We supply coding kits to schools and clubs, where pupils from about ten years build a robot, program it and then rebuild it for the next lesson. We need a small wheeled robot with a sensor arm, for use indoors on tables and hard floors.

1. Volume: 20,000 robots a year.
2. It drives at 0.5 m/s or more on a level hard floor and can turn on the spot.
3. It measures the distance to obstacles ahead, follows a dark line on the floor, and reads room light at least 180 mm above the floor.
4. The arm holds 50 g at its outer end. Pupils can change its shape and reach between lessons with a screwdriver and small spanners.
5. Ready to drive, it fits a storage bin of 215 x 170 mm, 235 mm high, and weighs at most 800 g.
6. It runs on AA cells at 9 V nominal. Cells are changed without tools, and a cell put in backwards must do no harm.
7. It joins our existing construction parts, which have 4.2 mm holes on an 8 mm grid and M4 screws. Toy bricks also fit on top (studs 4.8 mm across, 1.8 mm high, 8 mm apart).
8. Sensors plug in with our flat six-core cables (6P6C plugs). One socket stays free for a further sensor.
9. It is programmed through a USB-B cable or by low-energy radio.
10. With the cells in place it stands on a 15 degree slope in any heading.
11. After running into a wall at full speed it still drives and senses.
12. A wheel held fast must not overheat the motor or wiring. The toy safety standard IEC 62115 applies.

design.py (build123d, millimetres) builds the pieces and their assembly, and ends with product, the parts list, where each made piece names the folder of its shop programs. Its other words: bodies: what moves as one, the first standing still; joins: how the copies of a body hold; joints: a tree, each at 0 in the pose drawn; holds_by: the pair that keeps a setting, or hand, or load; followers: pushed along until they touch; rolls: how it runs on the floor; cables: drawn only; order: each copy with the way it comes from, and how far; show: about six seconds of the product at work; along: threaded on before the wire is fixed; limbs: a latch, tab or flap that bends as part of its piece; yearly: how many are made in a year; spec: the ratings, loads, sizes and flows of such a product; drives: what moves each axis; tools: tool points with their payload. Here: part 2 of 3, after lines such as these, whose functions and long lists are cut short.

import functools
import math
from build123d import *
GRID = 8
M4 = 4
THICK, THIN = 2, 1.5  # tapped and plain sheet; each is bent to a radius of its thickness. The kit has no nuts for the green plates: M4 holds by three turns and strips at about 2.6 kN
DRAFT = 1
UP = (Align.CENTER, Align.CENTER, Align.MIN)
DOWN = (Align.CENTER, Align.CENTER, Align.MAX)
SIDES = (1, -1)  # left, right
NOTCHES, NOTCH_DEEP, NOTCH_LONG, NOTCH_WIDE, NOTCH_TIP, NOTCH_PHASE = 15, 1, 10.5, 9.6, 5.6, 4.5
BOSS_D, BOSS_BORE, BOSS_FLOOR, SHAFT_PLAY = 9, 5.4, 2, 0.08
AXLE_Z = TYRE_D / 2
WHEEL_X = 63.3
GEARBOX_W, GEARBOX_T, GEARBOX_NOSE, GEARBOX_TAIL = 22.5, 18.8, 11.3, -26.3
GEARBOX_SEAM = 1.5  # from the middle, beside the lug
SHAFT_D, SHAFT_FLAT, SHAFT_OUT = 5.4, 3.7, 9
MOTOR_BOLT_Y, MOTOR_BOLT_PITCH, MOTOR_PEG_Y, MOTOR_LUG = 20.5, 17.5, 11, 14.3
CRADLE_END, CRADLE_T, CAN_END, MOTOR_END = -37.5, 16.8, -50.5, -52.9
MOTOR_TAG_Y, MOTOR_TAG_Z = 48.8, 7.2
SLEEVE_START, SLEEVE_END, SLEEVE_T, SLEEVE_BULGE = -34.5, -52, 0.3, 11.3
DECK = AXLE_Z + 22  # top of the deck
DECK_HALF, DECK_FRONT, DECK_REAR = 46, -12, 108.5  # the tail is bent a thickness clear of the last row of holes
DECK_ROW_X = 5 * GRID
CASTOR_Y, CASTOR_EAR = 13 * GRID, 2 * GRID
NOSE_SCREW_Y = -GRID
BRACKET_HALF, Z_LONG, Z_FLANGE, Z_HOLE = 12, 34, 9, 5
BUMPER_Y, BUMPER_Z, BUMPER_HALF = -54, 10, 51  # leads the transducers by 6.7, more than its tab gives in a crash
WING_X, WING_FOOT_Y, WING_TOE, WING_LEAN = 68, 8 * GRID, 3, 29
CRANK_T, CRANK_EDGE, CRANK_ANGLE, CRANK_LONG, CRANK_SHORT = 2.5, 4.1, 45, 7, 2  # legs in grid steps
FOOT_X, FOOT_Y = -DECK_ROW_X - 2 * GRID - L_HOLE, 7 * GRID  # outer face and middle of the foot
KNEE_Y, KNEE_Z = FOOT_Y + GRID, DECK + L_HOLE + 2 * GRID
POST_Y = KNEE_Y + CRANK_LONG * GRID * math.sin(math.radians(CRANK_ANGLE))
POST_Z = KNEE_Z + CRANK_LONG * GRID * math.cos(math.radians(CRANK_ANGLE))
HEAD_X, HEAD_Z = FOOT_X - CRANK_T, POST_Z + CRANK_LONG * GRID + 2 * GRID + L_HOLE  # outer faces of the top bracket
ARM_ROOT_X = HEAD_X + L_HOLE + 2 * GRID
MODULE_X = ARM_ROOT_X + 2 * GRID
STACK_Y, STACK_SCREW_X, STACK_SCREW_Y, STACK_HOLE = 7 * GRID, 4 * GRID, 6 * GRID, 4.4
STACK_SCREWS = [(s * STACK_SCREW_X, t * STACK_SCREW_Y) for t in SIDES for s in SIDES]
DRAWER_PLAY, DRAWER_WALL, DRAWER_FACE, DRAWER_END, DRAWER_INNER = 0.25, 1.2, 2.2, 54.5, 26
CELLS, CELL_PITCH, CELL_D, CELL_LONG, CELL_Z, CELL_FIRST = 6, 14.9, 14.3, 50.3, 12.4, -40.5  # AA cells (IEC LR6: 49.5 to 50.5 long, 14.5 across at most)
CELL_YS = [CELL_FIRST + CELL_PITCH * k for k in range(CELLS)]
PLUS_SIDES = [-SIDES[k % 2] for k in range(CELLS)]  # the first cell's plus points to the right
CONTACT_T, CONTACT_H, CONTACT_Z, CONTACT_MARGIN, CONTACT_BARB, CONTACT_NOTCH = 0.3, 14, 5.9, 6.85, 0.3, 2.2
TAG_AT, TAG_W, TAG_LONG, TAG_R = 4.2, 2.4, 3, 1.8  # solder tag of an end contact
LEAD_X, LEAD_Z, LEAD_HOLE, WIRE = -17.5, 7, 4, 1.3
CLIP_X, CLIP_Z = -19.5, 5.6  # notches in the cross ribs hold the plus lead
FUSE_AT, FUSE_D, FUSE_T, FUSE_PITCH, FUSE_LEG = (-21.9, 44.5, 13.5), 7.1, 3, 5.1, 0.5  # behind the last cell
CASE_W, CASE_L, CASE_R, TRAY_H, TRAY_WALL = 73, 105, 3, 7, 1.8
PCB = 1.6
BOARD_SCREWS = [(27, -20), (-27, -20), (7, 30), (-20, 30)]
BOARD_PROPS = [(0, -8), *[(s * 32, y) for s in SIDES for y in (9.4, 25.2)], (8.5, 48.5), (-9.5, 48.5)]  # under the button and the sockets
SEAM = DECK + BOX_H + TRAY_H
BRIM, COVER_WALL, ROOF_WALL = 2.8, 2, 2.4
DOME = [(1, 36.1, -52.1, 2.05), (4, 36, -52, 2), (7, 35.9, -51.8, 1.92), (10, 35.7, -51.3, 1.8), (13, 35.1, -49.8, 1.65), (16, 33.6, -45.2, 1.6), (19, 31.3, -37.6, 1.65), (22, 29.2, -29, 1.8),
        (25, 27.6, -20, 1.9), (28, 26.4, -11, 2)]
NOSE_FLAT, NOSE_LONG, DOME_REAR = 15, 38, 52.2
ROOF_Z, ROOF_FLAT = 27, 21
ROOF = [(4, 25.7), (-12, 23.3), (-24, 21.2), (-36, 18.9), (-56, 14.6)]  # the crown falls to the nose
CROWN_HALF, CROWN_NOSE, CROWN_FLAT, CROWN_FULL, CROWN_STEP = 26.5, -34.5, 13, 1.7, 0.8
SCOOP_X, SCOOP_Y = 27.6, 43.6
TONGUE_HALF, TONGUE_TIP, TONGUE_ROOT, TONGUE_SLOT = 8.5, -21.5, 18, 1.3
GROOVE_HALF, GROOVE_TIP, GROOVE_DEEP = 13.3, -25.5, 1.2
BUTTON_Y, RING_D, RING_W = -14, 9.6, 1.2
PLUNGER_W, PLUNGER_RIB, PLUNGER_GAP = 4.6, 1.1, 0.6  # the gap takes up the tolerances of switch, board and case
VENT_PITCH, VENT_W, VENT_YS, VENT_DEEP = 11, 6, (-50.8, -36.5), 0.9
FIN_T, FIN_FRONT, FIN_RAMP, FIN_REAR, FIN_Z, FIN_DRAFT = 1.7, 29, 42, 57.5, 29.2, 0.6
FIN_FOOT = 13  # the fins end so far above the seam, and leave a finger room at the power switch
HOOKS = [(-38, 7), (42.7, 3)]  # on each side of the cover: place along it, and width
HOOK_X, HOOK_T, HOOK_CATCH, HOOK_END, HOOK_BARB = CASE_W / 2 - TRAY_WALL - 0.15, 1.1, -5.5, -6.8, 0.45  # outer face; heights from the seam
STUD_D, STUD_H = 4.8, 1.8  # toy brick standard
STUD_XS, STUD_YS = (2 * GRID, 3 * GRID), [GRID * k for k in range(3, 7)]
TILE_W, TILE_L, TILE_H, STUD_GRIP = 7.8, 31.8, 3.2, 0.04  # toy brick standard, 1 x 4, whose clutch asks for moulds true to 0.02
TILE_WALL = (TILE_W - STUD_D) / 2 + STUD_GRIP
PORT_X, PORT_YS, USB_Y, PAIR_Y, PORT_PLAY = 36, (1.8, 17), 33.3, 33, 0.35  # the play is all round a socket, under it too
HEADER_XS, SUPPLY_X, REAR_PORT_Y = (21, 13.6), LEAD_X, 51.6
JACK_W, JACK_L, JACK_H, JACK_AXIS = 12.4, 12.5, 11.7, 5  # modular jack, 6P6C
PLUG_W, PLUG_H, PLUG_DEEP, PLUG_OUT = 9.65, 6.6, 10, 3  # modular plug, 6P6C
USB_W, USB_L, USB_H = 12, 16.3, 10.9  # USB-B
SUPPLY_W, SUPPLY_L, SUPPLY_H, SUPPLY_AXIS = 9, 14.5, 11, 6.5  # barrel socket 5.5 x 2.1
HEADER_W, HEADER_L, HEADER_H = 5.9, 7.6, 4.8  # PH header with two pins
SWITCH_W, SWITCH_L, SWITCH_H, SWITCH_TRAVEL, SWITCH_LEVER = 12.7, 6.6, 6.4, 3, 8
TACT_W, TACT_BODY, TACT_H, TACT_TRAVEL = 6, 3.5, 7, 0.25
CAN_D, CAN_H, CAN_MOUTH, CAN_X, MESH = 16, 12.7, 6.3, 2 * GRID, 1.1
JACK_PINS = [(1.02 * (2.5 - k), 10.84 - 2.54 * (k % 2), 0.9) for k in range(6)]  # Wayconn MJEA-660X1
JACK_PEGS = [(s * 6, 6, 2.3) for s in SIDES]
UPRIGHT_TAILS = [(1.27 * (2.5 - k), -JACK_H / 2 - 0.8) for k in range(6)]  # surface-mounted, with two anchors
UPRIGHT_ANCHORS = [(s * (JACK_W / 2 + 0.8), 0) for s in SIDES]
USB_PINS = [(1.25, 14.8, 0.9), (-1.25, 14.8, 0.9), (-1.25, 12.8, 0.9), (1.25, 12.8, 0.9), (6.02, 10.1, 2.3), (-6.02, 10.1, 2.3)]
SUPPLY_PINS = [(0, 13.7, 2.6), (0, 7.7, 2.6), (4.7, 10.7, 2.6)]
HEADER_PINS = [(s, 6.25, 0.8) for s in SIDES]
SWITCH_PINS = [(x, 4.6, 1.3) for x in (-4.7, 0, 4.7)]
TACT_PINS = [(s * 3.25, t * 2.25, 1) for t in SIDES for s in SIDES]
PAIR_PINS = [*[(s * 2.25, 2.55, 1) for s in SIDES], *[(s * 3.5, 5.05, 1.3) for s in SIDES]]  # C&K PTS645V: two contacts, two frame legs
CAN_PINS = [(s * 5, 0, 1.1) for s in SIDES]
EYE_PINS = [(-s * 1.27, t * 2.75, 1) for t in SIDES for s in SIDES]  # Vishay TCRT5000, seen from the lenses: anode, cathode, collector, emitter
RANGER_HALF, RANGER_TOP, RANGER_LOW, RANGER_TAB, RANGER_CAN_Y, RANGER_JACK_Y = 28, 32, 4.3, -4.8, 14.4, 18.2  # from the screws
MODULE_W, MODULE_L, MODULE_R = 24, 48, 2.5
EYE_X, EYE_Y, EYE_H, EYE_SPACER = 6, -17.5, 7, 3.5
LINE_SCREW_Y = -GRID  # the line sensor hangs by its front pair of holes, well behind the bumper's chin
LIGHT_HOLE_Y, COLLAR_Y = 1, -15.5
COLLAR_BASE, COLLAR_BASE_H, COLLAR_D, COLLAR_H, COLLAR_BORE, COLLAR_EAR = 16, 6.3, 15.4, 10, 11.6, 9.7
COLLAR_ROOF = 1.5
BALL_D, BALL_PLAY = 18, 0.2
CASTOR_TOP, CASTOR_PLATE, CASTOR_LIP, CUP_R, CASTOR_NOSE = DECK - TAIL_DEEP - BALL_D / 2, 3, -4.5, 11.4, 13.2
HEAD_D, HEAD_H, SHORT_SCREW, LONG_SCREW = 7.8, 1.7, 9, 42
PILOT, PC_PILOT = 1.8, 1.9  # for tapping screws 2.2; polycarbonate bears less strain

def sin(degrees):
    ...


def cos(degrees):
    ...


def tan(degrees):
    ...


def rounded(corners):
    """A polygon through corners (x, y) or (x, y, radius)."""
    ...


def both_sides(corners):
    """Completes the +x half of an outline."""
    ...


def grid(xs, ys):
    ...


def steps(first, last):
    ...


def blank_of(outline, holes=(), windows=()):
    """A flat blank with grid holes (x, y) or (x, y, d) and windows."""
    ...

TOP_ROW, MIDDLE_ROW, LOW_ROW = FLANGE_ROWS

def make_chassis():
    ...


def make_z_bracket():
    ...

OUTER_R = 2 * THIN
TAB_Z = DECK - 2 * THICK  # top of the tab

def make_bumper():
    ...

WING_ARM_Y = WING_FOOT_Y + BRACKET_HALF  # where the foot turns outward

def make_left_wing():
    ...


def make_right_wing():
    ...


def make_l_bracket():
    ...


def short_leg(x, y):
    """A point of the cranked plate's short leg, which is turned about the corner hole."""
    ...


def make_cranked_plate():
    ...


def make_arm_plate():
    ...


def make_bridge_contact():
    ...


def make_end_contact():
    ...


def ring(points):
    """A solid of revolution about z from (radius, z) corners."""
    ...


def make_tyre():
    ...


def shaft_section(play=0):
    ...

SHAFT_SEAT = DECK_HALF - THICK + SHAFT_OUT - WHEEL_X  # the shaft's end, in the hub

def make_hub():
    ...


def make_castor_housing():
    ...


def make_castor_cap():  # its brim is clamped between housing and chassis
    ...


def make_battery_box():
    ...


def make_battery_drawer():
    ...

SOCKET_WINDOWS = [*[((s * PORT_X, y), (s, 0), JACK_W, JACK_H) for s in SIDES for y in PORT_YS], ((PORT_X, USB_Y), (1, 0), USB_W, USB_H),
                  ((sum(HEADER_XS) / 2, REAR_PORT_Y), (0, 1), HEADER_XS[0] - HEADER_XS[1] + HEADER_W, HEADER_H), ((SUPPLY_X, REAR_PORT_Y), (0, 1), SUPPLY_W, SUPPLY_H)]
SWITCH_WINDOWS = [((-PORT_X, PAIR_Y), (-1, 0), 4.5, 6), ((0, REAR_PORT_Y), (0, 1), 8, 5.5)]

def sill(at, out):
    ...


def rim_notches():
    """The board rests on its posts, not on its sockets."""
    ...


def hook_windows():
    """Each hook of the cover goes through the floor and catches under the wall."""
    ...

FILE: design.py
def make_tray():
    """The seam is z = 0."""
    floor = TRAY_WALL - TRAY_H
    with BuildPart() as tray:
        with BuildSketch():
            RectangleRounded(CASE_W, CASE_L, CASE_R)
        extrude(amount=-TRAY_H, taper=DRAFT)
        with BuildSketch():
            RectangleRounded(CASE_W - 2 * TRAY_WALL, CASE_L - 2 * TRAY_WALL, CASE_R - 1)
        extrude(amount=floor, taper=DRAFT, mode=Mode.SUBTRACT)
        fillet(tray.edges().filter_by_position(Axis.Z, floor - 0.01, floor + 0.01), 0.8)
        with Locations(*[(x, y, floor - 0.5) for x, y in STACK_SCREWS]):
            Cone(3.8, 3.7, 0.5 - floor, align=UP)
        with Locations(*[(x, y, floor - 0.5) for x, y in BOARD_SCREWS]):
            Cone(2.6, 2.5, 0.5 - floor - PCB, align=UP)
        with Locations(*[(x, y, floor - 0.5) for x, y in BOARD_PROPS]):
            Cone(1.3, 1.2, 0.5 - floor - PCB, align=UP)
        with Locations(*[(x, y, -TRAY_H) for x, y in STACK_SCREWS]):
            Cone(STACK_HOLE / 2, STACK_HOLE / 2 + 0.08, TRAY_H, align=UP, mode=Mode.SUBTRACT)
        with Locations(*[(x, y, -TRAY_H) for x, y in BOARD_SCREWS]):
            Cone(PC_PILOT / 2 - 0.03, PC_PILOT / 2 + 0.03, TRAY_H - PCB, align=UP, mode=Mode.SUBTRACT)
        add([*rim_notches(), *hook_windows()], mode=Mode.SUBTRACT)
    return tray.part


def prow(z, half, nose, flat, full, rear):
    """A level outline: a blunt nose, curved cheeks, straight sides and a square stern."""
    shoulder = nose + NOSE_LONG
    cheek = [(flat + (half - flat) * cos(t) ** (2 / full), shoulder - (NOSE_LONG - 0.6) * sin(t) ** (2 / full)) for t in (0, 14, 28, 42, 56, 72)]
    side = [*cheek, (flat - 1, nose + 0.5), (flat / 2, nose + 0.1)]
    with BuildSketch(Plane.XY.offset(z)) as outline:
        with BuildLine():
            Spline(*side, (0, nose), *[(-x, y) for x, y in reversed(side)], tangents=[(0, -1), (0, 1)])
            Polyline((-half, shoulder), (-half, rear), (half, rear), (half, shoulder))
        make_face()
    return outline.sketch


def dome_rows(wall):
    """The dome's sections, moved inward by a wall, which is thicker behind the vents."""
    rows = []
    for k, (z, half, nose, full) in enumerate(DOME):
        below, above = DOME[max(k - 1, 0)], DOME[min(k + 1, len(DOME) - 1)]
        side, front = [math.hypot(1, (above[i] - below[i]) / (above[0] - below[0])) for i in (1, 2)]
        rows.append((z, half - wall * side, nose + wall * front ** 1.3, full))
    return [(-2, rows[0][1] + 0.1, rows[0][2] - 0.2, rows[0][3]), *rows] if wall else rows


def dome(wall=0):
    with BuildPart() as solid:
        loft([prow(z, half, nose, NOSE_FLAT - wall / 4, full, DOME_REAR - wall - z * tan(DRAFT)) for z, half, nose, full in dome_rows(wall)])
    return solid.part


def sky(drop):
    """All that lies above the crown's curve, lowered by drop."""
    with BuildPart() as solid:
        with BuildSketch(Plane.YZ):
            with BuildLine():
                crown = Spline((ROOF_FLAT, ROOF_Z - drop), *[(y, z - drop) for y, z in ROOF], tangents=[(-1, 0), (-1, -0.22)])
                Polyline(crown @ 1, (ROOF[-1][0], 40), (60, 40), (60, ROOF_Z - drop), crown @ 0)
            make_face()
        extrude(amount=40, both=True)
    return solid.part


def scoops(wall=0):
    """Clear the heads of the rear screws."""
    with BuildPart() as solid:
        with BuildSketch(Plane.XY.offset(-3 if wall else BRIM)):
            for s in SIDES:
                add(rounded([(s * (SCOOP_X - wall), SCOOP_Y - wall, 3.5 + wall), (s * 45, SCOOP_Y - wall), (s * 45, 60), (s * (SCOOP_X - wall), 60)]))
        extrude(amount=34, dir=(0, 0, 1), taper=-DRAFT)
    return solid.part


def u_prism(half, tip, radius, end, z):
    with BuildPart() as solid:
        with BuildSketch(Plane.XY.offset(z)):
            add(rounded(both_sides([(half, tip, radius), (half, end)])))
        extrude(amount=25)
    return solid.part


@functools.cache
def tongue_slot():
    """The groove round the button tongue, and the slot that frees it."""
    with BuildPart() as cut:
        add(u_prism(GROOVE_HALF, GROOVE_TIP, 10, 55, 10))
        add(sky(GROOVE_DEEP), mode=Mode.INTERSECT)
        with BuildPart():
            add(u_prism(TONGUE_HALF + TONGUE_SLOT, GROOVE_TIP + 1, 5, TONGUE_ROOT, 10))
            add(sky(ROOF_WALL + 0.5), mode=Mode.INTERSECT)
        add(u_prism(TONGUE_HALF, TONGUE_TIP, 7.5, 58, 11), mode=Mode.SUBTRACT)
    return cut.part


FIN_HEEL = [(CASE_L / 2, 0), (CASE_L / 2 + FIN_FOOT * tan(DRAFT), FIN_FOOT), (FIN_REAR + 2, FIN_FOOT + 3)]  # the panel, then the fins' lower edge


@functools.cache
def cover_skin():
    """The cover's outside as a solid; the seam is z = 0."""
    with BuildPart(mode=Mode.PRIVATE) as vents:
        with BuildSketch(Plane.XY.offset(11)):
            with Locations(*[(k * VENT_PITCH, sum(VENT_YS) / 2) for k in (-1, 0, 1)]):
                RectangleRounded(VENT_W, VENT_YS[1] - VENT_YS[0], 2)
        extrude(amount=12)
        add(dome().moved(Location((0, VENT_DEEP / 2, -VENT_DEEP))), mode=Mode.SUBTRACT)
    with BuildPart() as skin:
        add(dome())
        add(sky(CROWN_STEP), mode=Mode.SUBTRACT)
        with BuildPart():  # the raised crown
            loft([prow(z, CROWN_HALF - lean, CROWN_NOSE + lean, CROWN_FLAT, CROWN_FULL, DOME_REAR - 0.3 - z * tan(DRAFT)) for z, lean in ((14, -0.3), (28, 0))])
            add(sky(0), mode=Mode.SUBTRACT)
        add(scoops(), mode=Mode.SUBTRACT)
        add(vents.part, mode=Mode.SUBTRACT)
        with BuildPart():  # finger ring
            with BuildSketch(Plane.XY.offset(20)):
                with Locations((0, BUTTON_Y)):
                    Circle(RING_D / 2)
                    Circle(RING_D / 2 - RING_W, mode=Mode.SUBTRACT)
            extrude(amount=6)
            add(sky(-0.3), mode=Mode.SUBTRACT)
        add(tongue_slot(), mode=Mode.SUBTRACT)
        with BuildPart() as brim:
            with BuildSketch():
                RectangleRounded(CASE_W, CASE_L, CASE_R)
            extrude(amount=BRIM, taper=DRAFT)
            fillet(brim.edges().group_by(Axis.Z)[-1], 0.6)
        with BuildPart():  # fins
            with BuildSketch():
                with Locations(*[(s * TONGUE_HALF, FIN_FRONT) for s in SIDES]):
                    Rectangle(FIN_T, FIN_REAR - FIN_FRONT, align=(Align.CENTER, Align.MIN))
            extrude(amount=FIN_Z + 1, taper=FIN_DRAFT)
            with BuildSketch():  # below them the switch has a flat panel
                with Locations((0, CASE_L / 2)):
                    Rectangle(2 * TONGUE_HALF, 3)
            extrude(amount=FIN_FOOT)
            with BuildSketch(Plane.YZ):
                add(rounded([(FIN_FRONT - 1, 0), *FIN_HEEL, (FIN_HEEL[-1][0], FIN_Z), (FIN_RAMP, FIN_Z, 20), (FIN_FRONT - 1, ROOF_Z - 1.6)]))
            extrude(amount=GROOVE_HALF, both=True, mode=Mode.INTERSECT)
        with Locations(*[(s * x, y, ROOF_Z - 0.3) for x, y in grid(STUD_XS, STUD_YS) for s in SIDES]):
            Cylinder(STUD_D / 2, STUD_H + 0.3, align=UP)
        chamfer(skin.edges().filter_by(GeomType.CIRCLE).filter_by_position(Axis.Z, ROOF_Z + STUD_H - 0.01, ROOF_Z + STUD_H + 0.01), 0.3)
        with Locations(*STACK_SCREWS):
            Cylinder(STACK_HOLE / 2 + 0.05, BRIM, align=UP, mode=Mode.SUBTRACT)
    return skin.part


@functools.cache
def cover_room():
    """The room under the cover, with the sockets' windows and without the plunger."""
    with BuildPart() as room:
        add(dome(COVER_WALL))
        add(sky(ROOF_WALL), mode=Mode.SUBTRACT)
        add(scoops(COVER_WALL), mode=Mode.SUBTRACT)
        with BuildSketch(Plane.XY.offset(TACT_H + PLUNGER_GAP)):  # plunger under the tongue
            with Locations((0, BUTTON_Y)):
                Rectangle(PLUNGER_W, PLUNGER_RIB)
                Rectangle(PLUNGER_RIB, PLUNGER_W)
        extrude(amount=16, taper=-0.6, mode=Mode.SUBTRACT)
        for at, out, wide, high in SOCKET_WINDOWS + SWITCH_WINDOWS:
            with BuildSketch(sill(at, out)):
                Polygon(*both_sides([(wide / 2 + PORT_PLAY + 0.25, -1), (wide / 2 + PORT_PLAY, high + PORT_PLAY)]), align=None)
            extrude(amount=3.6, both=True)
    return room.part


def cover_lips():
    """Reach into the tray and locate the cover."""
    with BuildPart() as lips:
        with BuildSketch(Plane.XY.offset(0.5)):
            with Locations(*[(s * 23, TRAY_WALL + 0.85 - CASE_L / 2) for s in SIDES]):
                Rectangle(6, 1.3)
        extrude(amount=-2.5, taper=2)
    return lips.part


def cover_hooks():
    """Keep the case shut when it is off the robot."""
    inner, barb = HOOK_X - HOOK_T, HOOK_X + HOOK_BARB
    with BuildPart() as hooks:
        for y, wide in HOOKS:
            with BuildSketch(Plane.XZ.offset(-y)):
                Polygon((inner - 0.07, 0.5), (inner, HOOK_END), (HOOK_X - 0.1, HOOK_END), (barb, HOOK_CATCH - 0.2), (barb, HOOK_CATCH), (HOOK_X, HOOK_CATCH), (HOOK_X, 0.5), align=None)
            extrude(amount=wide / 2, both=True)
            with BuildSketch(Plane.YZ, mode=Mode.PRIVATE) as draft:
                with Locations(*[(y + s * wide / 2, 0.5) for s in SIDES]):
                    Polygon((0, 0), (-0.12, HOOK_END - 0.5), (0.12, HOOK_END - 0.5), align=None)
            extrude(draft.sketch, amount=CASE_W, both=True, mode=Mode.SUBTRACT)
        mirror(about=Plane.YZ)
    return hooks.part


def make_cover():
    with BuildPart() as cover:
        add(cover_skin())
        add(cover_room(), mode=Mode.SUBTRACT)
        add([cover_lips(), cover_hooks()])
    return cover.part


def make_tile():
    with BuildPart() as tile:
        Box(TILE_W, TILE_L, TILE_H, align=UP)
        fillet(tile.edges().group_by(Axis.Z)[-1], 0.2)
        Box(TILE_W - 2 * TILE_WALL, TILE_L - 2 * TILE_WALL, STUD_H + 0.2, align=UP, mode=Mode.SUBTRACT)
        with GridLocations(0, GRID, 1, 3):
            Cylinder((GRID - STUD_D) / 2 + STUD_GRIP, STUD_H + 0.3, align=UP)
    return tile.part


def make_collar():
    with BuildPart() as collar:
        with BuildSketch():
            RectangleRounded(COLLAR_BASE, COLLAR_BASE, 1.2)
            SlotCenterToCenter(2 * COLLAR_EAR, 4.5)
        extrude(amount=COLLAR_BASE_H, taper=DRAFT)
        add(ring([(0, 1), (COLLAR_D / 2, 1), (COLLAR_D / 2 - 0.16, COLLAR_H, 0.4), (0, COLLAR_H)]))
        with BuildSketch():
            RectangleRounded(12.8, 12.8, 1.5)
        extrude(amount=COLLAR_BASE_H - COLLAR_ROOF, taper=DRAFT, mode=Mode.SUBTRACT)
        bore = COLLAR_BORE / 2
        add(ring([(0, 4), (bore - 0.1, 4), (bore, COLLAR_H - 0.9), (bore + 0.6, COLLAR_H - 0.8), (bore + 0.65, COLLAR_H), (0, COLLAR_H)]), mode=Mode.SUBTRACT)
        with Locations(*[(s * COLLAR_EAR, 0) for s in SIDES]):
            Cone(PILOT / 2 + 0.06, PILOT / 2, COLLAR_BASE_H, align=UP, mode=Mode.SUBTRACT)
    return collar.part


# ---------------------------------------------------------------- circuit boards

def on_top(x, y, turn=0):
    return Location((x, y, PCB), (0, 0, turn))


def underneath(x, y):
    return Location((x, y, 0), (0, 180, 0))


# Soldered parts that are pieces of their own, by reference: place on the board and pins
MAIN_PARTS = {"J1": (on_top(SUPPLY_X, REAR_PORT_Y, 180), SUPPLY_PINS), "J2": (on_top(PORT_X, USB_Y, 90), USB_PINS),
              "J3": (on_top(-PORT_X, PORT_YS[1], -90), JACK_PINS), "J4": (on_top(-PORT_X, PORT_YS[0], -90), JACK_PINS),
              "J5": (on_top(PORT_X, PORT_YS[0], 90), JACK_PINS), "J6": (on_top(PORT_X, PORT_YS[1], 90), JACK_PINS),
              "J7": (on_top(HEADER_XS[0], REAR_PORT_Y, 180), HEADER_PINS), "J8": (on_top(HEADER_XS[1], REAR_PORT_Y, 180), HEADER_PINS),
              "SW1": (on_top(0, REAR_PORT_Y - 1.8, 180), SWITCH_PINS), "SW2": (on_top(0, BUTTON_Y), TACT_PINS), "SW3": (on_top(2.6 - PORT_X, PAIR_Y, -90), PAIR_PINS)}
RANGER_PARTS = {"J1": (on_top(0, RANGER_JACK_Y), []), "LS1": (underneath(CAN_X, RANGER_CAN_Y), CAN_PINS), "MK1": (underneath(-CAN_X, RANGER_CAN_Y), CAN_PINS)}
LINE_PARTS = {"J1": (on_top(0, MODULE_L / 2 + 1, 180), JACK_PINS), "U2": (underneath(EYE_X, EYE_Y), EYE_PINS), "U3": (underneath(-EYE_X, EYE_Y), EYE_PINS)}
LIGHT_PARTS = {"J1": (on_top(0, MODULE_L / 2 + 2.5, 180), JACK_PINS)}

MAIN_OUTLINE = both_sides([(19, -50, 2), (33.9, -30, 3), (33.9, 39.6, 1), (31.5, 42.8, 1), (27, 42.8, 1), (27, 50.3, 1)])
RANGER_OUTLINE = both_sides([(11.5, RANGER_TAB, 2), (17.5, RANGER_LOW, 2), (RANGER_HALF, RANGER_LOW, 3), (RANGER_HALF, RANGER_TOP, 3)])
MODULE_OUTLINE = both_sides([(MODULE_W / 2, -MODULE_L / 2, MODULE_R), (MODULE_W / 2, MODULE_L / 2, MODULE_R)])
BOARD_HOLE = 4.3
MAIN_HOLES = [(x, y, 2.4) for x, y in BOARD_SCREWS]
RANGER_HOLES = [(x, 0, BOARD_HOLE) for x in steps(-1, 1)]
LINE_HOLES = [(x, y, BOARD_HOLE) for x, y in grid((GRID, -GRID), steps(-1, 1))]
LIGHT_HOLES = [*[(x, LIGHT_HOLE_Y + y, BOARD_HOLE) for x, y in grid((GRID, -GRID), steps(0, 1))], *[(s * COLLAR_EAR, COLLAR_Y, 2.3) for s in SIDES]]


def pin_holes(place, pins):
    return [(at.X, at.Y, d) for x, y, d in pins for at in [(place * Pos(x, y)).position]]


def board(outline, holes, parts):
    pins = [hole for place, pins in parts.values() for hole in pin_holes(place, pins + JACK_PEGS * (pins is JACK_PINS))]
    with BuildPart() as bare:
        extrude(blank_of(outline, holes + pins), amount=PCB)
    return bare.part


def make_main_board():
    return board(MAIN_OUTLINE, MAIN_HOLES, MAIN_PARTS)


def make_ranger_board():
    return board(RANGER_OUTLINE, RANGER_HOLES, RANGER_PARTS)


def make_line_board():
    return board(MODULE_OUTLINE, LINE_HOLES, LINE_PARTS)


def make_light_board():
    return board(MODULE_OUTLINE, LIGHT_HOLES, LIGHT_PARTS)


# ---------------------------------------------------------------- bought parts

FORWARD = (Align.CENTER, Align.MIN, Align.MIN)


def add_pins(pins, long=2.8):
    for x, y, d in pins:
        with Locations((x, y, 0.3)):
            Cylinder(d / 2 - 0.1, long + 0.3, align=DOWN)


def jack_body():
    mouth_low, mouth_high = JACK_AXIS - PLUG_H / 2 - 0.1, JACK_AXIS + PLUG_H / 2 + 0.1
    with BuildPart() as body:
        Box(JACK_W, JACK_L, JACK_H, align=FORWARD)
        chamfer(body.edges().filter_by(Axis.Y), 0.3)
        with Locations((0, 0, mouth_low)):
            Box(PLUG_W + 0.2, PLUG_DEEP, PLUG_H + 0.2, align=FORWARD, mode=Mode.SUBTRACT)
        with Locations((0, 0, mouth_high)):
            Box(6.4, JACK_L, 0.6, align=FORWARD, mode=Mode.SUBTRACT)
            Box(4.2, 3.5, JACK_H, align=FORWARD, mode=Mode.SUBTRACT)  # the latch's tail lies here
        with Locations((0, 1.2, mouth_high - 1.5)):
            Box(PLUG_W + 0.2, JACK_L, 4, align=FORWARD, mode=Mode.SUBTRACT)
        with Locations(*[(x, JACK_L - 0.5, 1) for x, _, _ in JACK_PINS]):
            Box(0.5, 1, mouth_high - 2.5, align=FORWARD, mode=Mode.SUBTRACT)  # the contact wires run down the back in these grooves
    return body.part


def make_jack():
    with BuildPart() as jack:
        add(jack_body())
        add_pins(JACK_PINS + JACK_PEGS)
    return jack.part


UPRIGHT = Location((0, -JACK_H / 2, JACK_L - 1), (-90, 0, 0))  # the mouth of the upright jack


def make_upright_jack():
    with BuildPart() as jack:
        add(jack_body().moved(UPRIGHT))
        split(bisect_by=Plane.XY)
        with Locations(*UPRIGHT_TAILS):
            Box(0.5, 2, 0.4, align=UP)
        with Locations(*UPRIGHT_ANCHORS):
            Box(2, 4, 0.4, align=UP)
    return jack.part


def make_modular_plug():
    top = JACK_AXIS + PLUG_H / 2
    with BuildPart() as plug:
        with Locations((0, -PLUG_OUT, top - PLUG_H)):
            Box(PLUG_W, PLUG_OUT + PLUG_DEEP, PLUG_H, align=FORWARD)
        with Locations((0, -PLUG_OUT, JACK_AXIS - 1.3)):
            Box(7.4, 6, 2.6, align=FORWARD, mode=Mode.SUBTRACT)
        for wide, tail, rise in ((6, 1.3, 1.3), (3.4, -4, 2.6)):  # latch and its tail
            with BuildSketch(Plane.YZ):
                Polygon((9.6, top - 0.1), (9.6, top + 0.1), (tail, top + rise), (tail, top + rise - 0.7), (7.5, top - 0.1), align=None)
            extrude(amount=wide / 2, both=True)
    return plug.part


def make_usb_shell():
    with BuildPart() as shell:
        Box(USB_W, USB_L, USB_H, align=FORWARD)
        chamfer(shell.edges().filter_by(Axis.Y), 0.3)
        with Locations((0, 0, 0.6)):
            Box(USB_W - 1.2, 10, USB_H - 1.2, align=FORWARD, mode=Mode.SUBTRACT)
        add_pins(USB_PINS)
    return shell.part


def make_usb_insert():
    with BuildPart() as insert:
        with Locations((0, 0.2, 0.6)):
            Box(USB_W - 1.2, 9.8, USB_H - 1.2, align=FORWARD)
        with BuildSketch(Plane.XZ):
            Polygon(*both_sides([(4.2, 1.5), (4.2, 7.7), (2.8, 9.3)]), align=None)
            with Locations((0, 5.3)):
                Rectangle(5.6, 3.2, mode=Mode.SUBTRACT)
        extrude(amount=-9, mode=Mode.SUBTRACT)
    return insert.part


ALONG_Y = (-90, 0, 0)


def make_supply_socket():
    with BuildPart() as socket:
        Box(SUPPLY_W, 3.5, SUPPLY_H, align=FORWARD)
        Box(SUPPLY_W, SUPPLY_L, SUPPLY_AXIS, align=FORWARD)
        with Locations(Location((0, 0, SUPPLY_AXIS), ALONG_Y)):
            Cylinder(4.1, SUPPLY_L, align=UP)
            Cylinder(3.2, 9.5, align=UP, mode=Mode.SUBTRACT)
            with Locations((0, 0, 1)):
                Cylinder(1, 9, align=UP)
        add_pins(SUPPLY_PINS)
    return socket.part


def make_supply_plug():
    with BuildPart() as plug:
        with Locations(Location((0, 0, SUPPLY_AXIS), ALONG_Y)):
            Cylinder(2.75, 9.3, align=UP)
            Cylinder(0.99, 9.3, align=UP, mode=Mode.SUBTRACT)  # a bore of 2.1 with a spring fork that grips the pin
            Cylinder(4.3, 12, align=DOWN)
        fillet(plug.edges().group_by(Axis.Y)[0], 1.5)
        with Locations((0, -8, SUPPLY_AXIS)):
            Cone(2.4, 3.4, 12, align=DOWN)
    return plug.part


def make_lead_bush():
    """Moulded on the battery lead; its head lies on z = 0, and its barb snaps behind the drawer's face."""
    neck, grip, bore = LEAD_HOLE / 2 - 0.05, -DRAWER_FACE - 0.15, 1.4
    with BuildPart() as bush:
        add(ring([(bore, grip - 2.2), (neck - 0.1, grip - 2.2), (neck + 0.55, grip), (neck, grip), (neck, 0), (neck + 1.2, 0), (neck + 1.2, 1.4, 0.4), (neck + 0.2, 1.4), (neck, 3), (bore, 3)]))
    return bush.part


FUSE_TAG = (TAG_R + TAG_LONG / 2 - DRAWER_INNER, CELL_YS[-1] + TAG_AT - TAG_W / 2, CONTACT_Z - TAG_R + FUSE_LEG / 2)  # where its long leg lies on the minus contact's tag
FUSE_TIP = (FUSE_AT[0] + FUSE_PITCH / 2, FUSE_AT[1], LEAD_Z)  # its short leg takes the black lead


def make_pack_fuse():
    """Drawn about the middle of its disc."""
    tag, tip, half = Vector(FUSE_TAG) - Vector(FUSE_AT), Vector(FUSE_TIP) - Vector(FUSE_AT), FUSE_PITCH / 2
    with BuildPart() as fuse:
        Cylinder(FUSE_D / 2, FUSE_T, rotation=ALONG_Y)
        fillet(fuse.edges().filter_by(GeomType.CIRCLE), 1)
        with BuildLine() as leg:
            FilletPolyline((-half, 0, 0), (-half, 0, tag.Z), tag, radius=1)
        with BuildSketch():
            with Locations((-half, 0)):
                Circle(FUSE_LEG / 2)
        sweep(path=leg.line)
        with Locations((half, 0, 0)):
            Cylinder(FUSE_LEG / 2, WIRE / 2 - tip.Z, align=DOWN)
    return fuse.part


def make_motor_header():
    with BuildPart() as header:
        Box(HEADER_W, HEADER_L, HEADER_H, align=FORWARD)
        with Locations((0, 0, 0.6)):
            Box(HEADER_W - 1, 4.5, HEADER_H - 1.2, align=FORWARD, mode=Mode.SUBTRACT)
        add_pins(HEADER_PINS)
    return header.part


def make_motor_plug():
    with BuildPart() as plug:
        with Locations((0, 0, 0.6)):
            Box(HEADER_W - 0.92, 4.5, HEADER_H - 1.2, align=FORWARD)
        with Locations((0, -2.4, 0.2)):
            Box(HEADER_W - 0.1, 2.4, HEADER_H - 0.4, align=FORWARD)
    return plug.part


def make_switch_body():
    with BuildPart() as body:
        Box(SWITCH_W, SWITCH_L, SWITCH_H, align=FORWARD)
        with Locations((0, 0, 1.4)):
            Box(3.2 + SWITCH_TRAVEL, 2, 3.2, align=FORWARD, mode=Mode.SUBTRACT)
        add_pins(SWITCH_PINS)
    return body.part


def make_switch_lever():
    with BuildPart() as lever:
        with Locations((SWITCH_TRAVEL / 2, -SWITCH_LEVER, 1.5)):
            Box(3, SWITCH_LEVER + 1.9, 3, align=FORWARD)
    return lever.part


def make_button_body():
    with BuildPart() as body:
        Box(TACT_W + 1.4, TACT_W, 1.3, align=UP)
        Box(TACT_W, TACT_W, TACT_BODY, align=UP)
        with Locations((0, 0, TACT_BODY)):
            Hole(1.8, 0.8 + TACT_TRAVEL)
        add_pins(TACT_PINS)
    return body.part


def make_button_stem():
    with BuildPart() as stem:
        with Locations((0, 0, TACT_H)):
            Cylinder(1.75, TACT_H - TACT_BODY + 0.8, align=DOWN)
    return stem.part


def make_pairing_body():
    with BuildPart() as body:
        Box(7.4, 6.7, 6.5, align=FORWARD)
        with Locations(Location((0, 0, 3.6), ALONG_Y)):
            Cylinder(1.8, 0.8 + TACT_TRAVEL, align=UP, mode=Mode.SUBTRACT)
        add_pins(PAIR_PINS)
    return body.part

def make_pairing_stem():
    with BuildPart() as stem:
        with Locations(Location((0, 0.8, 3.6), ALONG_Y)):
            Cylinder(1.75, 4.2, align=DOWN)
    return stem.part


def make_transducer_can():
    with BuildPart() as can:
        add(ring([(0, 0), (CAN_D / 2 - 0.5, 0), (CAN_D / 2 - 0.5, 0.7), (CAN_D / 2, 0.7), (CAN_D / 2, CAN_H, 0.6), (CAN_MOUTH, CAN_H), (CAN_MOUTH, 7), (0, 7)]))
        add_pins(CAN_PINS)
    return can.part


def make_transducer_screen():
    with BuildPart() as screen:
        add(ring([(0, 7), (CAN_MOUTH, 7), (CAN_MOUTH, CAN_H - 0.5), (CAN_MOUTH - 0.3, CAN_H - 0.5), (CAN_MOUTH - 0.3, 8), (3.4, 8), (3.4, 8.8), (0, 7.6)]))
        with BuildSketch(Plane.XY.offset(CAN_H - 0.5)):
            Circle(CAN_MOUTH - 0.1)
            with Locations(*[at for at in GridLocations(MESH, MESH, 10, 10).local_locations if at.position.length < CAN_MOUTH - MESH]):
                Rectangle(MESH - 0.3, MESH - 0.3, mode=Mode.SUBTRACT)
        extrude(amount=-0.3)
    return screen.part


def make_line_eye():
    with BuildPart() as eye:
        Box(5.4, 9.8, EYE_SPACER, align=UP)
        with Locations((0, 0, EYE_SPACER)):
            Box(5.8, 10.2, EYE_H, align=UP)
        with Locations(*[(0, s * 2.6, EYE_SPACER + EYE_H) for s in SIDES]):
            Hole(1.7, 1.5)
        add_pins(EYE_PINS)
    return eye.part


# The gearmotor's shaft is the z axis; its screwed-on side lies on z = 0 and the motor at -x.
MOTOR_MIDDLE = -GEARBOX_T / 2


def motor_section(x, d, flats):
    with BuildSketch(Plane.YZ.offset(x)) as section:
        with Locations((0, MOTOR_MIDDLE)):
            Circle(d / 2)
            Rectangle(d + 1, flats, mode=Mode.INTERSECT)
    return section.sketch


def make_gearbox():
    with BuildPart() as box:
        with Locations(((GEARBOX_NOSE + GEARBOX_TAIL) / 2, 0, 0)):
            Box(GEARBOX_NOSE - GEARBOX_TAIL, GEARBOX_W, GEARBOX_T, align=DOWN)
        fillet(box.edges().filter_by(Axis.Z).group_by(Axis.X)[-1], 5)
        chamfer(box.faces().sort_by(Axis.Z)[-1].edges() + box.faces().sort_by(Axis.Z)[0].edges(), 0.5)
        with BuildSketch(Plane.XY.offset(MOTOR_MIDDLE + GEARBOX_SEAM)):  # the seam between the housing's halves
            with Locations(((GEARBOX_NOSE + GEARBOX_TAIL) / 2, 0)):
                Rectangle(GEARBOX_NOSE - GEARBOX_TAIL, GEARBOX_W + 1)
            with Locations((GEARBOX_TAIL, 0)):
                RectangleRounded(2 * (GEARBOX_NOSE - GEARBOX_TAIL - 0.3), GEARBOX_W - 0.6, 4.7, mode=Mode.SUBTRACT)
        extrude(amount=0.3, mode=Mode.SUBTRACT)
        extrude(motor_section(GEARBOX_TAIL, GEARBOX_W - 0.1, CRADLE_T), amount=CRADLE_END - GEARBOX_TAIL)
        extrude(motor_section(GEARBOX_TAIL, 20.2, 15.1), amount=CRADLE_END - GEARBOX_TAIL, mode=Mode.SUBTRACT)
        with Locations(*[(CRADLE_END + 5, 0, MOTOR_MIDDLE + s * (CRADLE_T / 2 + 0.35)) for s in SIDES]):
            Box(2, 4, 1.1)  # hooks for the strap
        with Locations((MOTOR_LUG - 3, 0, MOTOR_MIDDLE)):
            Box(6, 5.4, 3)
        with Locations((MOTOR_LUG, 0, MOTOR_MIDDLE)):
            Cylinder(2.7, 3)
            Cylinder(1.5, 3, mode=Mode.SUBTRACT)
        Cylinder(3.6, 0.6, align=UP)
        with Locations((-MOTOR_PEG_Y, 0)):
            Cylinder(2, 1.8, align=UP)
        with Locations(*[(-MOTOR_BOLT_Y, s * MOTOR_BOLT_PITCH / 2) for s in SIDES]):
            Hole(1.55, GEARBOX_T)
        with Locations((0, 0, 1)):
            Hole(SHAFT_D / 2 + 0.05, GEARBOX_T)
    return box.part


def make_motor_can():
    with BuildPart() as motor:
        extrude(motor_section(GEARBOX_TAIL, 20.2, 15.1), amount=CAN_END - GEARBOX_TAIL)
        with Locations(Location((CAN_END, 0, MOTOR_MIDDLE), (0, -90, 0))):
            Cylinder(5, CAN_END - MOTOR_END - 0.8, align=UP)
        with Locations(*[(-MOTOR_TAG_Y, s * MOTOR_TAG_Z, MOTOR_MIDDLE - 6) for s in SIDES]):
            Box(2, 0.4, 3.4, align=DOWN)  # solder tags
    return motor.part


def make_motor_strap():
    with BuildPart() as strap:
        with BuildSketch(Plane.XZ):
            outer, inner, start = CRADLE_T / 2 + 0.8, CRADLE_T / 2, CRADLE_END + 8
            add(rounded([(start, MOTOR_MIDDLE + outer), (MOTOR_END, MOTOR_MIDDLE + outer, 2.4), (MOTOR_END, MOTOR_MIDDLE - outer, 2.4), (start, MOTOR_MIDDLE - outer), (start, MOTOR_MIDDLE - inner),
                         (MOTOR_END + 0.8, MOTOR_MIDDLE - inner, 1.6), (MOTOR_END + 0.8, MOTOR_MIDDLE + inner, 1.6), (start, MOTOR_MIDDLE + inner)]))
        extrude(amount=5, both=True)
        with Locations((CRADLE_END + 5, 0, MOTOR_MIDDLE)):
            Box(2.2, 4.2, GEARBOX_T, mode=Mode.SUBTRACT)
        with BuildSketch(Plane.YZ.offset(SLEEVE_START)):  # a clear sleeve is shrunk over can and strap, and grips a loop of the leads
            for wall, mode in ((SLEEVE_T, Mode.ADD), (0, Mode.SUBTRACT)):
                with BuildSketch(mode=mode):
                    with Locations((0, MOTOR_MIDDLE)):
                        Circle(GEARBOX_W / 2 + wall)
                        RectangleRounded(2 * (MOTOR_TAG_Z + 1 + wall), SLEEVE_BULGE + wall, 1.5 + wall, align=(Align.CENTER, Align.MAX))
                    with Locations((0, MOTOR_MIDDLE + outer - SLEEVE_T + wall)):
                        Rectangle(GEARBOX_W, GEARBOX_W, align=(Align.CENTER, Align.MIN), mode=Mode.SUBTRACT)
        extrude(amount=SLEEVE_END - SLEEVE_START)
    return strap.part


def make_motor_shaft():
    with BuildPart() as shaft:
        with Locations((0, 0, 0.8)):
            Cylinder(SHAFT_D / 2, GEARBOX_T - 0.3, align=DOWN)
        extrude(shaft_section(), amount=SHAFT_OUT)
        with Locations((0, 0, SHAFT_OUT)):
            Hole(PILOT / 2, 7.5)
    return shaft.part


def screw(d, long, head_d, head_h, edge, point):
    """A cross-recess screw; its head bears on z = 0."""
    with BuildPart() as body:
        add(ring([(0, -long), (d / 2 - point[0], -long), (d / 2, point[1] - long), (d / 2, 0), (head_d / 2, 0), (head_d / 2, head_h, edge), (0, head_h)]))
        for plane in (Plane.XZ, Plane.YZ):
            with BuildSketch(plane):
                Polygon(*both_sides([(0.15 * d, head_h - 0.45 * d), (0.52 * d, head_h)]), align=None)
            extrude(amount=0.11 * d, both=True, mode=Mode.SUBTRACT)
    return body.part


def make_short_screw():
    return screw(M4, SHORT_SCREW, HEAD_D, HEAD_H, 0.6, (0.45, 0.48))


def make_long_screw():
    return screw(M4, LONG_SCREW, HEAD_D, HEAD_H, 0.6, (0.45, 0.48))


def make_motor_screw():
    return screw(3, 25, 5.6, 2.4, 1.2, (0.35, 0.36))


def make_wheel_screw():
    return screw(2.2, 8, 4.2, 1.8, 0.7, (0.9, 1.76))


def make_board_screw():
    return screw(2.2, 6.5, 4.2, 1.8, 0.7, (0.9, 1.76))


def nut(d, flats, high):
    with BuildPart() as body:
        with BuildSketch():
            RegularPolygon(flats / 2, 6, major_radius=False)
        extrude(amount=high)
        add(ring([(d / 2, 0), (flats / 2, 0), (flats * 0.6, flats * 0.08), (flats * 0.6, high - flats * 0.08), (flats / 2, high), (d / 2, high)]), mode=Mode.INTERSECT)
    return body.part


def make_mast_nut():
    return nut(M4, 7, 3.2)


def make_motor_nut():
    with BuildPart() as locking:
        add(nut(3, 5.5, 2.4))
        add(ring([(1.5, 2), (2.6, 2), (2.6, 4, 0.6), (1.5, 4)]))  # holds the nylon insert
    return locking.part


def make_cell():
    with BuildPart() as cell:
        Cylinder(CELL_D / 2, CELL_LONG - 1.2, align=UP)
        chamfer(cell.edges().filter_by(GeomType.CIRCLE), 0.45)
        Cylinder(2.55, CELL_LONG, align=UP)
    return cell.part


def make_ball():
    with BuildPart() as ball:
        Sphere(BALL_D / 2)
    return ball.part


# ---------------------------------------------------------------- places

def seat(origin, x_dir, z_dir):
    return Plane(origin, x_dir=x_dir, z_dir=z_dir).location


def facing(origin, way):
    """The place of a screw or nut whose head faces that way."""
    return seat(origin, (0, 0, 1) if Vector(way).X else (1, 0, 0), way)


X, Y, Z = Vector(1, 0, 0), Vector(0, 1, 0), Vector(0, 0, 1)
FLANGE_IN = DECK_HALF - THICK
RANGER_Y, RANGER_Z = NOSE_SCREW_Y - GRID - Z_LONG / 2, TAB_Z + Z_HOLE  # back of the ranger's board, and its screws
LINE_Y, LINE_Z = NOSE_SCREW_Y + THICK - 2 * Z_HOLE, TAB_Z - THIN - Z_LONG  # the line sensor's screws, and the top of its board
ARM_Z = HEAD_Z + THICK
AT_BOX, AT_CASE = Pos(0, STACK_Y, DECK), Pos(0, STACK_Y, SEAM)
AT_MAIN = AT_CASE * Pos(0, 0, -PCB)
AT_RANGER = seat((0, RANGER_Y - PCB, RANGER_Z), -X, Y)
AT_LINE = Pos(0, LINE_Y - LINE_SCREW_Y, LINE_Z - PCB)
AT_LIGHT = Pos(MODULE_X, POST_Y - LIGHT_HOLE_Y, ARM_Z)
AT_CASTOR = Pos(0, CASTOR_Y, BALL_D / 2)
AT_MOTORS = [seat((s * FLANGE_IN, 0, AXLE_Z), -Y, s * X) for s in SIDES]
AT_WHEELS = [seat((s * WHEEL_X, 0, AXLE_Z), Y, s * X) for s in SIDES]
AT_LOWER_CRANK = seat((FOOT_X + THIN, KNEE_Y, KNEE_Z), Y, X) * Rot(0, 0, -CRANK_ANGLE)
AT_UPPER_CRANK = seat((FOOT_X + THIN - CRANK_T, POST_Y, POST_Z), Y, X)
AT_MAIN_PART = {ref: AT_MAIN * place for ref, (place, _) in MAIN_PARTS.items()}
AT_RANGER_JACK, AT_LINE_JACK, AT_LIGHT_JACK = AT_RANGER * RANGER_PARTS["J1"][0], AT_LINE * LINE_PARTS["J1"][0], AT_LIGHT * LIGHT_PARTS["J1"][0]
AT_PLUGS = [AT_MAIN_PART["J5"], AT_LINE_JACK, AT_MAIN_PART["J4"], AT_RANGER_JACK * UPRIGHT, AT_MAIN_PART["J3"], AT_LIGHT_JACK]
# Bolted laps of the mast: the head's seat, the way it faces and the thickness it clamps
MAST_BOLTS = [*[((AT_LOWER_CRANK * Pos(*at, CRANK_T)).position, X, CRANK_T + THIN) for at in (short_leg(0, -2 * GRID), (0, 0))],
              *[((AT_LOWER_CRANK * Pos(x, y, CRANK_T)).position, X, 2 * CRANK_T) for x, y in ((0, CRANK_LONG * GRID), (GRID, (CRANK_LONG - 2) * GRID))],
              *[((AT_UPPER_CRANK * Pos(x, CRANK_LONG * GRID, -THIN)).position, -X, CRANK_T + THIN) for x in steps(0, 1)],
              *[(Vector(ARM_ROOT_X, POST_Y + s * GRID, ARM_Z), Z, THICK + THIN) for s in SIDES],
              *[(Vector(MODULE_X + s * GRID, POST_Y + y, ARM_Z + PCB), Z, THICK + PCB) for s, y in ((1, GRID), (-1, 0))]]
MOTOR_BOLTS = [(s, AXLE_Z + t * MOTOR_BOLT_PITCH / 2) for s in SIDES for t in SIDES]


def at_wing(s):
    """The wing's inner face is the underside of the left blank and the top of the right."""
    inner = Vector(s * (WING_X - OUTER_R + THIN * cos(WING_TOE)), WING_ARM_Y + THIN + OUTER_R + THIN * sin(WING_TOE), 0)
    up = Vector(cos(WING_TOE), s * sin(WING_TOE), 0)
    return seat(inner if s > 0 else inner - up * THIN, (-s * sin(WING_TOE), cos(WING_TOE), 0), up)


def at_contact(s, y):
    return AT_BOX * seat((s * DRAWER_INNER, y, CONTACT_Z), -s * Y, -s * X)


def at_cell(k):
    return AT_BOX * facing((-PLUS_SIDES[k] * CELL_LONG / 2, CELL_YS[k], CELL_Z), PLUS_SIDES[k] * X)


if __name__ == "__main__":
    z_bracket, l_bracket, cranked_plate = make_z_bracket(), make_l_bracket(), make_cranked_plate()
    hub, tyre, tile, cell, bridge_contact, end_contact = make_hub(), make_tyre(), make_tile(), make_cell(), make_bridge_contact(), make_end_contact()
    gearbox, motor_can, motor_strap, motor_shaft = make_gearbox(), make_motor_can(), make_motor_strap(), make_motor_shaft()
    jack, modular_plug, motor_header, motor_plug = make_jack(), make_modular_plug(), make_motor_header(), make_motor_plug()
    can, screen, line_eye = make_transducer_can(), make_transducer_screen(), make_line_eye()
    short_screw, long_screw, motor_screw, wheel_screw, board_screw = make_short_screw(), make_long_screw(), make_motor_screw(), make_wheel_screw(), make_board_screw()
    mast_nut, motor_nut = make_mast_nut(), make_motor_nut()
    assembly = Compound(children=[
        seat((0, 0, DECK), Y, -Z) * make_chassis(),  # Chassis-1
        seat((0, NOSE_SCREW_Y - GRID, TAB_Z), -X, Z) * z_bracket,  # Z bracket-1
        seat((0, NOSE_SCREW_Y - Z_HOLE, LINE_Z + Z_LONG / 2), -X, Y) * z_bracket,  # Z bracket-2
        seat((0, BUMPER_Y, BUMPER_Z), -X, Y) * make_bumper(),  # Bumper-1
        at_wing(1) * make_left_wing(),  # Left wing-1
        at_wing(-1) * make_right_wing(),  # Right wing-1
        *[at * gearbox for at in AT_MOTORS],  # Gearbox
        *[at * motor_can for at in AT_MOTORS],  # Motor
        *[at * motor_strap for at in AT_MOTORS],  # Motor strap
        *[at * motor_shaft for at in AT_MOTORS],  # Output shaft
        *[at * hub for at in AT_WHEELS],  # Hub
        *[at * Rot(0, 0, s * NOTCH_PHASE) * tyre for s, at in zip(SIDES, AT_WHEELS)],  # Tyre
        *[at * Pos(0, 0, SHAFT_SEAT + BOSS_FLOOR) * wheel_screw for at in AT_WHEELS],  # Wheel screw
        *[facing((s * DECK_HALF, MOTOR_BOLT_Y, z), (s, 0, 0)) * motor_screw for s, z in MOTOR_BOLTS],  # Motor screw
        *[facing((s * (FLANGE_IN - GEARBOX_T), MOTOR_BOLT_Y, z), (-s, 0, 0)) * motor_nut for s, z in MOTOR_BOLTS],  # Motor nut
        AT_CASTOR * make_castor_housing(),  # Castor housing-1
        AT_CASTOR * make_castor_cap(),  # Castor cap-1
        AT_CASTOR * make_ball(),  # Ball-1
        AT_BOX * make_battery_box(),  # Battery box-1
        AT_BOX * make_battery_drawer(),  # Battery drawer-1
        *[at_contact(SIDES[k % 2], CELL_YS[k] + CELL_PITCH / 2) * bridge_contact for k in range(CELLS - 1)],  # Bridge contact
        *[at_contact(-1, y) * end_contact for y in (CELL_YS[0], CELL_YS[-1])],  # End contact
        AT_BOX * Pos(*FUSE_AT) * make_pack_fuse(),  # Pack fuse-1
        AT_BOX * facing((LEAD_X, DRAWER_END - 0.08, LEAD_Z), Y) * make_lead_bush(),  # Lead bush-1
        *[at_cell(k) * cell for k in range(CELLS)],  # Cell
        AT_CASE * make_tray(),  # Tray-1
        AT_CASE * make_cover(),  # Cover-1
        *[AT_CASE * Pos(s * STUD_XS[0], sum(STUD_YS) / 4, ROOF_Z) * tile for s in SIDES],  # Tile
        AT_MAIN * make_main_board(),  # Main board-1
        *[AT_CASE * Pos(x, y) * board_screw for x, y in BOARD_SCREWS],  # Board screw
        *[at * jack for at in (AT_MAIN_PART["J3"], AT_MAIN_PART["J4"], AT_MAIN_PART["J5"], AT_LINE_JACK, AT_LIGHT_JACK)],  # Jack
        AT_MAIN_PART["J6"] * jack,  # Power jack-1
        AT_MAIN_PART["J2"] * make_usb_shell(),  # USB shell-1
        AT_MAIN_PART["J2"] * make_usb_insert(),  # USB insert-1
        AT_MAIN_PART["J1"] * make_supply_socket(),  # Supply socket-1
        AT_MAIN_PART["J1"] * make_supply_plug(),  # Supply plug-1
        *[AT_MAIN_PART[ref] * motor_header for ref in ("J7", "J8")],  # Motor header
        *[AT_MAIN_PART[ref] * motor_plug for ref in ("J7", "J8")],  # Motor plug
        AT_MAIN_PART["SW1"] * make_switch_body(),  # Power switch-1
        AT_MAIN_PART["SW1"] * make_switch_lever(),  # Power lever-1
        AT_MAIN_PART["SW2"] * make_button_body(),  # Button switch-1
        AT_MAIN_PART["SW2"] * make_button_stem(),  # Button stem-1
        AT_MAIN_PART["SW3"] * make_pairing_body(),  # Pairing switch-1
        AT_MAIN_PART["SW3"] * make_pairing_stem(),  # Pairing stem-1
        *[at * modular_plug for at in AT_PLUGS],  # Modular plug
        AT_RANGER * make_ranger_board(),  # Ranger board-1
        AT_RANGER_JACK * make_upright_jack(),  # Upright jack-1
        *[AT_RANGER * RANGER_PARTS[ref][0] * can for ref in ("LS1", "MK1")],  # Transducer
        *[AT_RANGER * RANGER_PARTS[ref][0] * screen for ref in ("LS1", "MK1")],  # Transducer screen
        AT_LINE * make_line_board(),  # Line board-1
        *[AT_LINE * LINE_PARTS[ref][0] * line_eye for ref in ("U2", "U3")],  # Line eye
        seat((FOOT_X, FOOT_Y, DECK), Y, Z) * l_bracket,  # L bracket-1
        seat((HEAD_X, POST_Y, HEAD_Z), -Y, -Z) * l_bracket,  # L bracket-2
        AT_LOWER_CRANK * cranked_plate,  # Cranked plate-1
        AT_UPPER_CRANK * cranked_plate,  # Cranked plate-2
        seat((ARM_ROOT_X, POST_Y, HEAD_Z), -Y, Z) * make_arm_plate(),  # Arm plate-1
        AT_LIGHT * make_light_board(),  # Light board-1
        AT_LIGHT * on_top(0, COLLAR_Y) * make_collar(),  # Collar-1
        *[AT_LIGHT * underneath(s * COLLAR_EAR, COLLAR_Y) * board_screw for s in SIDES],  # Board screw
        *[facing(at, way) * short_screw for at, way, _ in MAST_BOLTS],  # Screw
        *[facing(at - way * grip, -way) * mast_nut for at, way, grip in MAST_BOLTS],  # Nut
        *[Pos(-DECK_ROW_X, FOOT_Y + s * GRID, DECK + THIN) * short_screw for s in SIDES],  # Screw
        *[Pos(s * GRID, NOSE_SCREW_Y, DECK) * short_screw for s in SIDES],  # Screw
        *[facing((s * GRID, RANGER_Y - PCB, RANGER_Z), (0, -1, 0)) * short_screw for s in SIDES],  # Screw
        *[facing((s * GRID, LINE_Y, LINE_Z - PCB), (0, 0, -1)) * short_screw for s in SIDES],  # Screw
        *[AT_CASTOR * facing((s * CASTOR_EAR, 0, CASTOR_TOP - CASTOR_PLATE), (0, 0, -1)) * short_screw for s in SIDES],  # Screw
        *[facing((s * (DECK_HALF + THIN), WING_FOOT_Y - GRID, z), (s, 0, 0)) * short_screw for s in SIDES for z in (TOP_ROW, LOW_ROW)],  # Screw
        *[AT_CASE * Pos(x, y, BRIM) * long_screw for x, y in STACK_SCREWS],  # Long screw
    ])


# ---------------------------------------------------------------- product

GREEN, GREY = "#56b028 anodised aluminium", "#8c8d8f anodised aluminium"
SMOKED, SLATE = "#45351f smoked translucent plastic", "#3a3d40 plastic"
SHEET = "aluminium 5052-H32"
GEARMOTOR = "TT geared DC motor 1:48, 6 V, 200 rpm, 1 A at stall, with leads"


def made(folder, material, finish, **more):
    return {"folder": folder, "material": material, "finish": finish, **more}


def bought(name, material, finish, grams, **more):
    return {"bought": name, "material": material, "finish": finish, "grams": grams, **more}


def tapped(holes):
    return [{"male": False, "d": M4, "pitch": 0.7, "from": list(at), "to": list(Vector(at) + Vector(along) * THICK)} for at, along, d in holes if d == M4]


def kit_screw(long, grams):
    return bought(f"wafer-head cross screw M4x{long} with locking patch", "steel", "nickel", grams, threads=[{"male": True, "d": M4, "pitch": 0.7, "from": [0, 0, 0], "to": [0, 0, -long]}])


def copies(name, *numbers):
    return [f"{name}-{n}" for n in numbers]


def put(names, way=None, travel=None, **more):
    return {"put": [names] if isinstance(names, str) else names, **({"from": list(way), "travel": travel} if way else {}), **more}


def point(place, x=0, y=0, z=0):
    return list((place * Pos(x, y, z)).position)


def heading(place, x=0, y=0, z=0):
    return list(Vector(point(place, x, y, z)) - place.position)


def courses(points, leaves=None, arrives=None):
    """Each point with the way in which a cable passes it."""
    points = [Vector(p) for p in points]
    ways = [((b - a).normalized() + (c - b).normalized()).normalized() for a, b, c in zip(points, points[1:], points[2:])]
    return list(zip(points, [Vector(leaves or points[1] - points[0]).normalized(), *ways, Vector(arrives or points[-1] - points[-2]).normalized()]))


def cable(d, finish, course):
    return {"d": d, "finish": finish, "through": [["frame", list(at), list(way)] for at, way in course]}


def flat_cable(first, last, way):
    """A flat six-core cable between two modular plugs, which grip its jacket."""
    course = courses([point(first, 0, PLUG_OUT, JACK_AXIS), point(first, 0, -PLUG_OUT, JACK_AXIS), *way, point(last, 0, -PLUG_OUT, JACK_AXIS), point(last, 0, PLUG_OUT, JACK_AXIS)])
    course[1], course[-2] = (course[1][0], course[0][1]), (course[-2][0], course[-1][1])
    across = [Vector(heading(first, x=1))]
    for _, along in course[1:-2]:
        across.append((across[-1] - along * across[-1].dot(along)).normalized())
    across += [Vector(heading(last, x=math.copysign(1, across[-1].dot(Vector(heading(last, x=1))))))] * 2
    return [cable(FLAT_CABLE, "black rubber", [(at + side * k * PAIR_PITCH, along) for (at, along), side in zip(course, across)]) for k in (-1, 0, 1)]


def motor_lead(s, pole):
    """From a solder tag round a loop under the sleeve, out through the left rear corner of the chassis and up to the plug."""
    header, strand = AT_MAIN_PART["J7" if s > 0 else "J8"], WIRE * (s + pole / 2)
    loop = [point(AT_MOTORS[s < 0], x, -s * pole * y, MOTOR_MIDDLE - z) for x, y, z in ((-MOTOR_TAG_Y, MOTOR_TAG_Z, 9), *LEAD_LOOP)]
    way = [(s * 20.5, 64, AXLE_Z + pole), (15 + s * 9, 85, 38 + pole), *[(x + strand, y, z) for x, y, z in LEAD_WAY], point(header, 3 * s - 7 - pole, -11.5 + 2 * s, HEADER_H / 2 + 1)]
    return cable(WIRE, "black rubber", courses([*loop, *way, point(header, -pole, -2.4, HEADER_H / 2)], arrives=(0, -1, 0)))


def battery_lead(pole):
    """Red from the front contact's tag through the ribs' notches, black from the fuse; both through the bush and round a hanging loop to the plug."""
    x = LEAD_X + WIRE / 2 * pole
    if pole > 0:
        way = [point(at_contact(-1, CELL_YS[0]), TAG_AT, WIRE / 2 - TAG_R, TAG_R + TAG_LONG - 1)]
        for y in CELL_YS[1:]:
            way += [point(AT_BOX, CLIP_X, y - CELL_PITCH / 2, CLIP_Z + WIRE / 2 + 0.05), point(AT_BOX, CLIP_X, y, CELL_Z - CELL_D / 2 - WIRE / 2 - 0.3)]
        way += [point(AT_BOX, x, 44, LEAD_Z - 1)]
    else:
        way = [point(AT_BOX, *FUSE_TIP)]
    way += [point(AT_BOX, x, y, z) for y, z in ((50, LEAD_Z), (DRAWER_END + 3, LEAD_Z), *SLACK_LOOP)]
    return cable(WIRE, "red rubber" if pole > 0 else "black rubber", courses([*way, point(AT_MAIN_PART["J1"], -WIRE / 2 * pole, -8, SUPPLY_AXIS - 12)], leaves=(1, 1, 1) if pole > 0 else None, arrives=Z))


TONGUE_DIP = round(math.degrees((PLUNGER_GAP + TACT_TRAVEL) / (TONGUE_ROOT - BUTTON_Y + PLUNGER_W / 2)), 2)
FLAT_CABLE, PAIR_PITCH = 2.2, 1.6
LINE_WAY = [(46.8, 57.8, 87), (53.3, 58, 72), (59, 59.5, 55), (60, 62.5, 41), (56, 67, 27), (47, 68, 20), (35, 65, 19), (18, 55, 20), (4, 38, 22)]
LEAD_LOOP = [(-42, 7.2, 9.6), (-39.7, 6.2, 9.9), (-38.7, 3.9, 10), (-39.7, 1.7, 10), (-42, 0.8, 10), (-54, 0.7, 10.1)]  # under the sleeve, from the middle of the motor
SLACK_LOOP = [(62.5, 4.5), (64.5, -3), (64.5, -18), (66, -30), (72, -35), (78, -29), (78.5, -12), (74, 4), (66, 13), (61, 18.5)]  # behind the tail: the drawer comes right out with the plug in
LEAD_WAY = [(35, 106, 36), (39.5, 122, 39), (43, 129, 53), (41.5, 129, 71), (35, 127, 85)]
RANGER_WAY = [(-47, 53, 87), (-45, 39, 76), (-43, 22, 65), (-41, 7, 61), (-32, -3, 60), (-18, -4, 61), (-7, -5.5, 65), (-1, -10.5, 73)]
MAST_WAY = [(-49, 76, 86), (-53, 83, 83), (-60.5, 91, 82), (-68, 100, 84), (-68, 108, 94), (-67, 116, 107), (-67, 119.5, 123), (-67, 119.5, 149), (-70, 123, 167), (-70, 130, 180), (-60, 138, 185), (-45, 143, 187), (-30, 142.5, 198)]
MAIN_SOLDERED = [*copies("Jack", 1, 2, 3), "Power jack-1", "USB shell-1", "Supply socket-1", *copies("Motor header", 1, 2), "Power switch-1", "Button switch-1", "Pairing switch-1"]
PLUGGED = ["Jack-3", "Jack-4", "Jack-2", "Upright jack-1", "Jack-1", "Jack-5"]
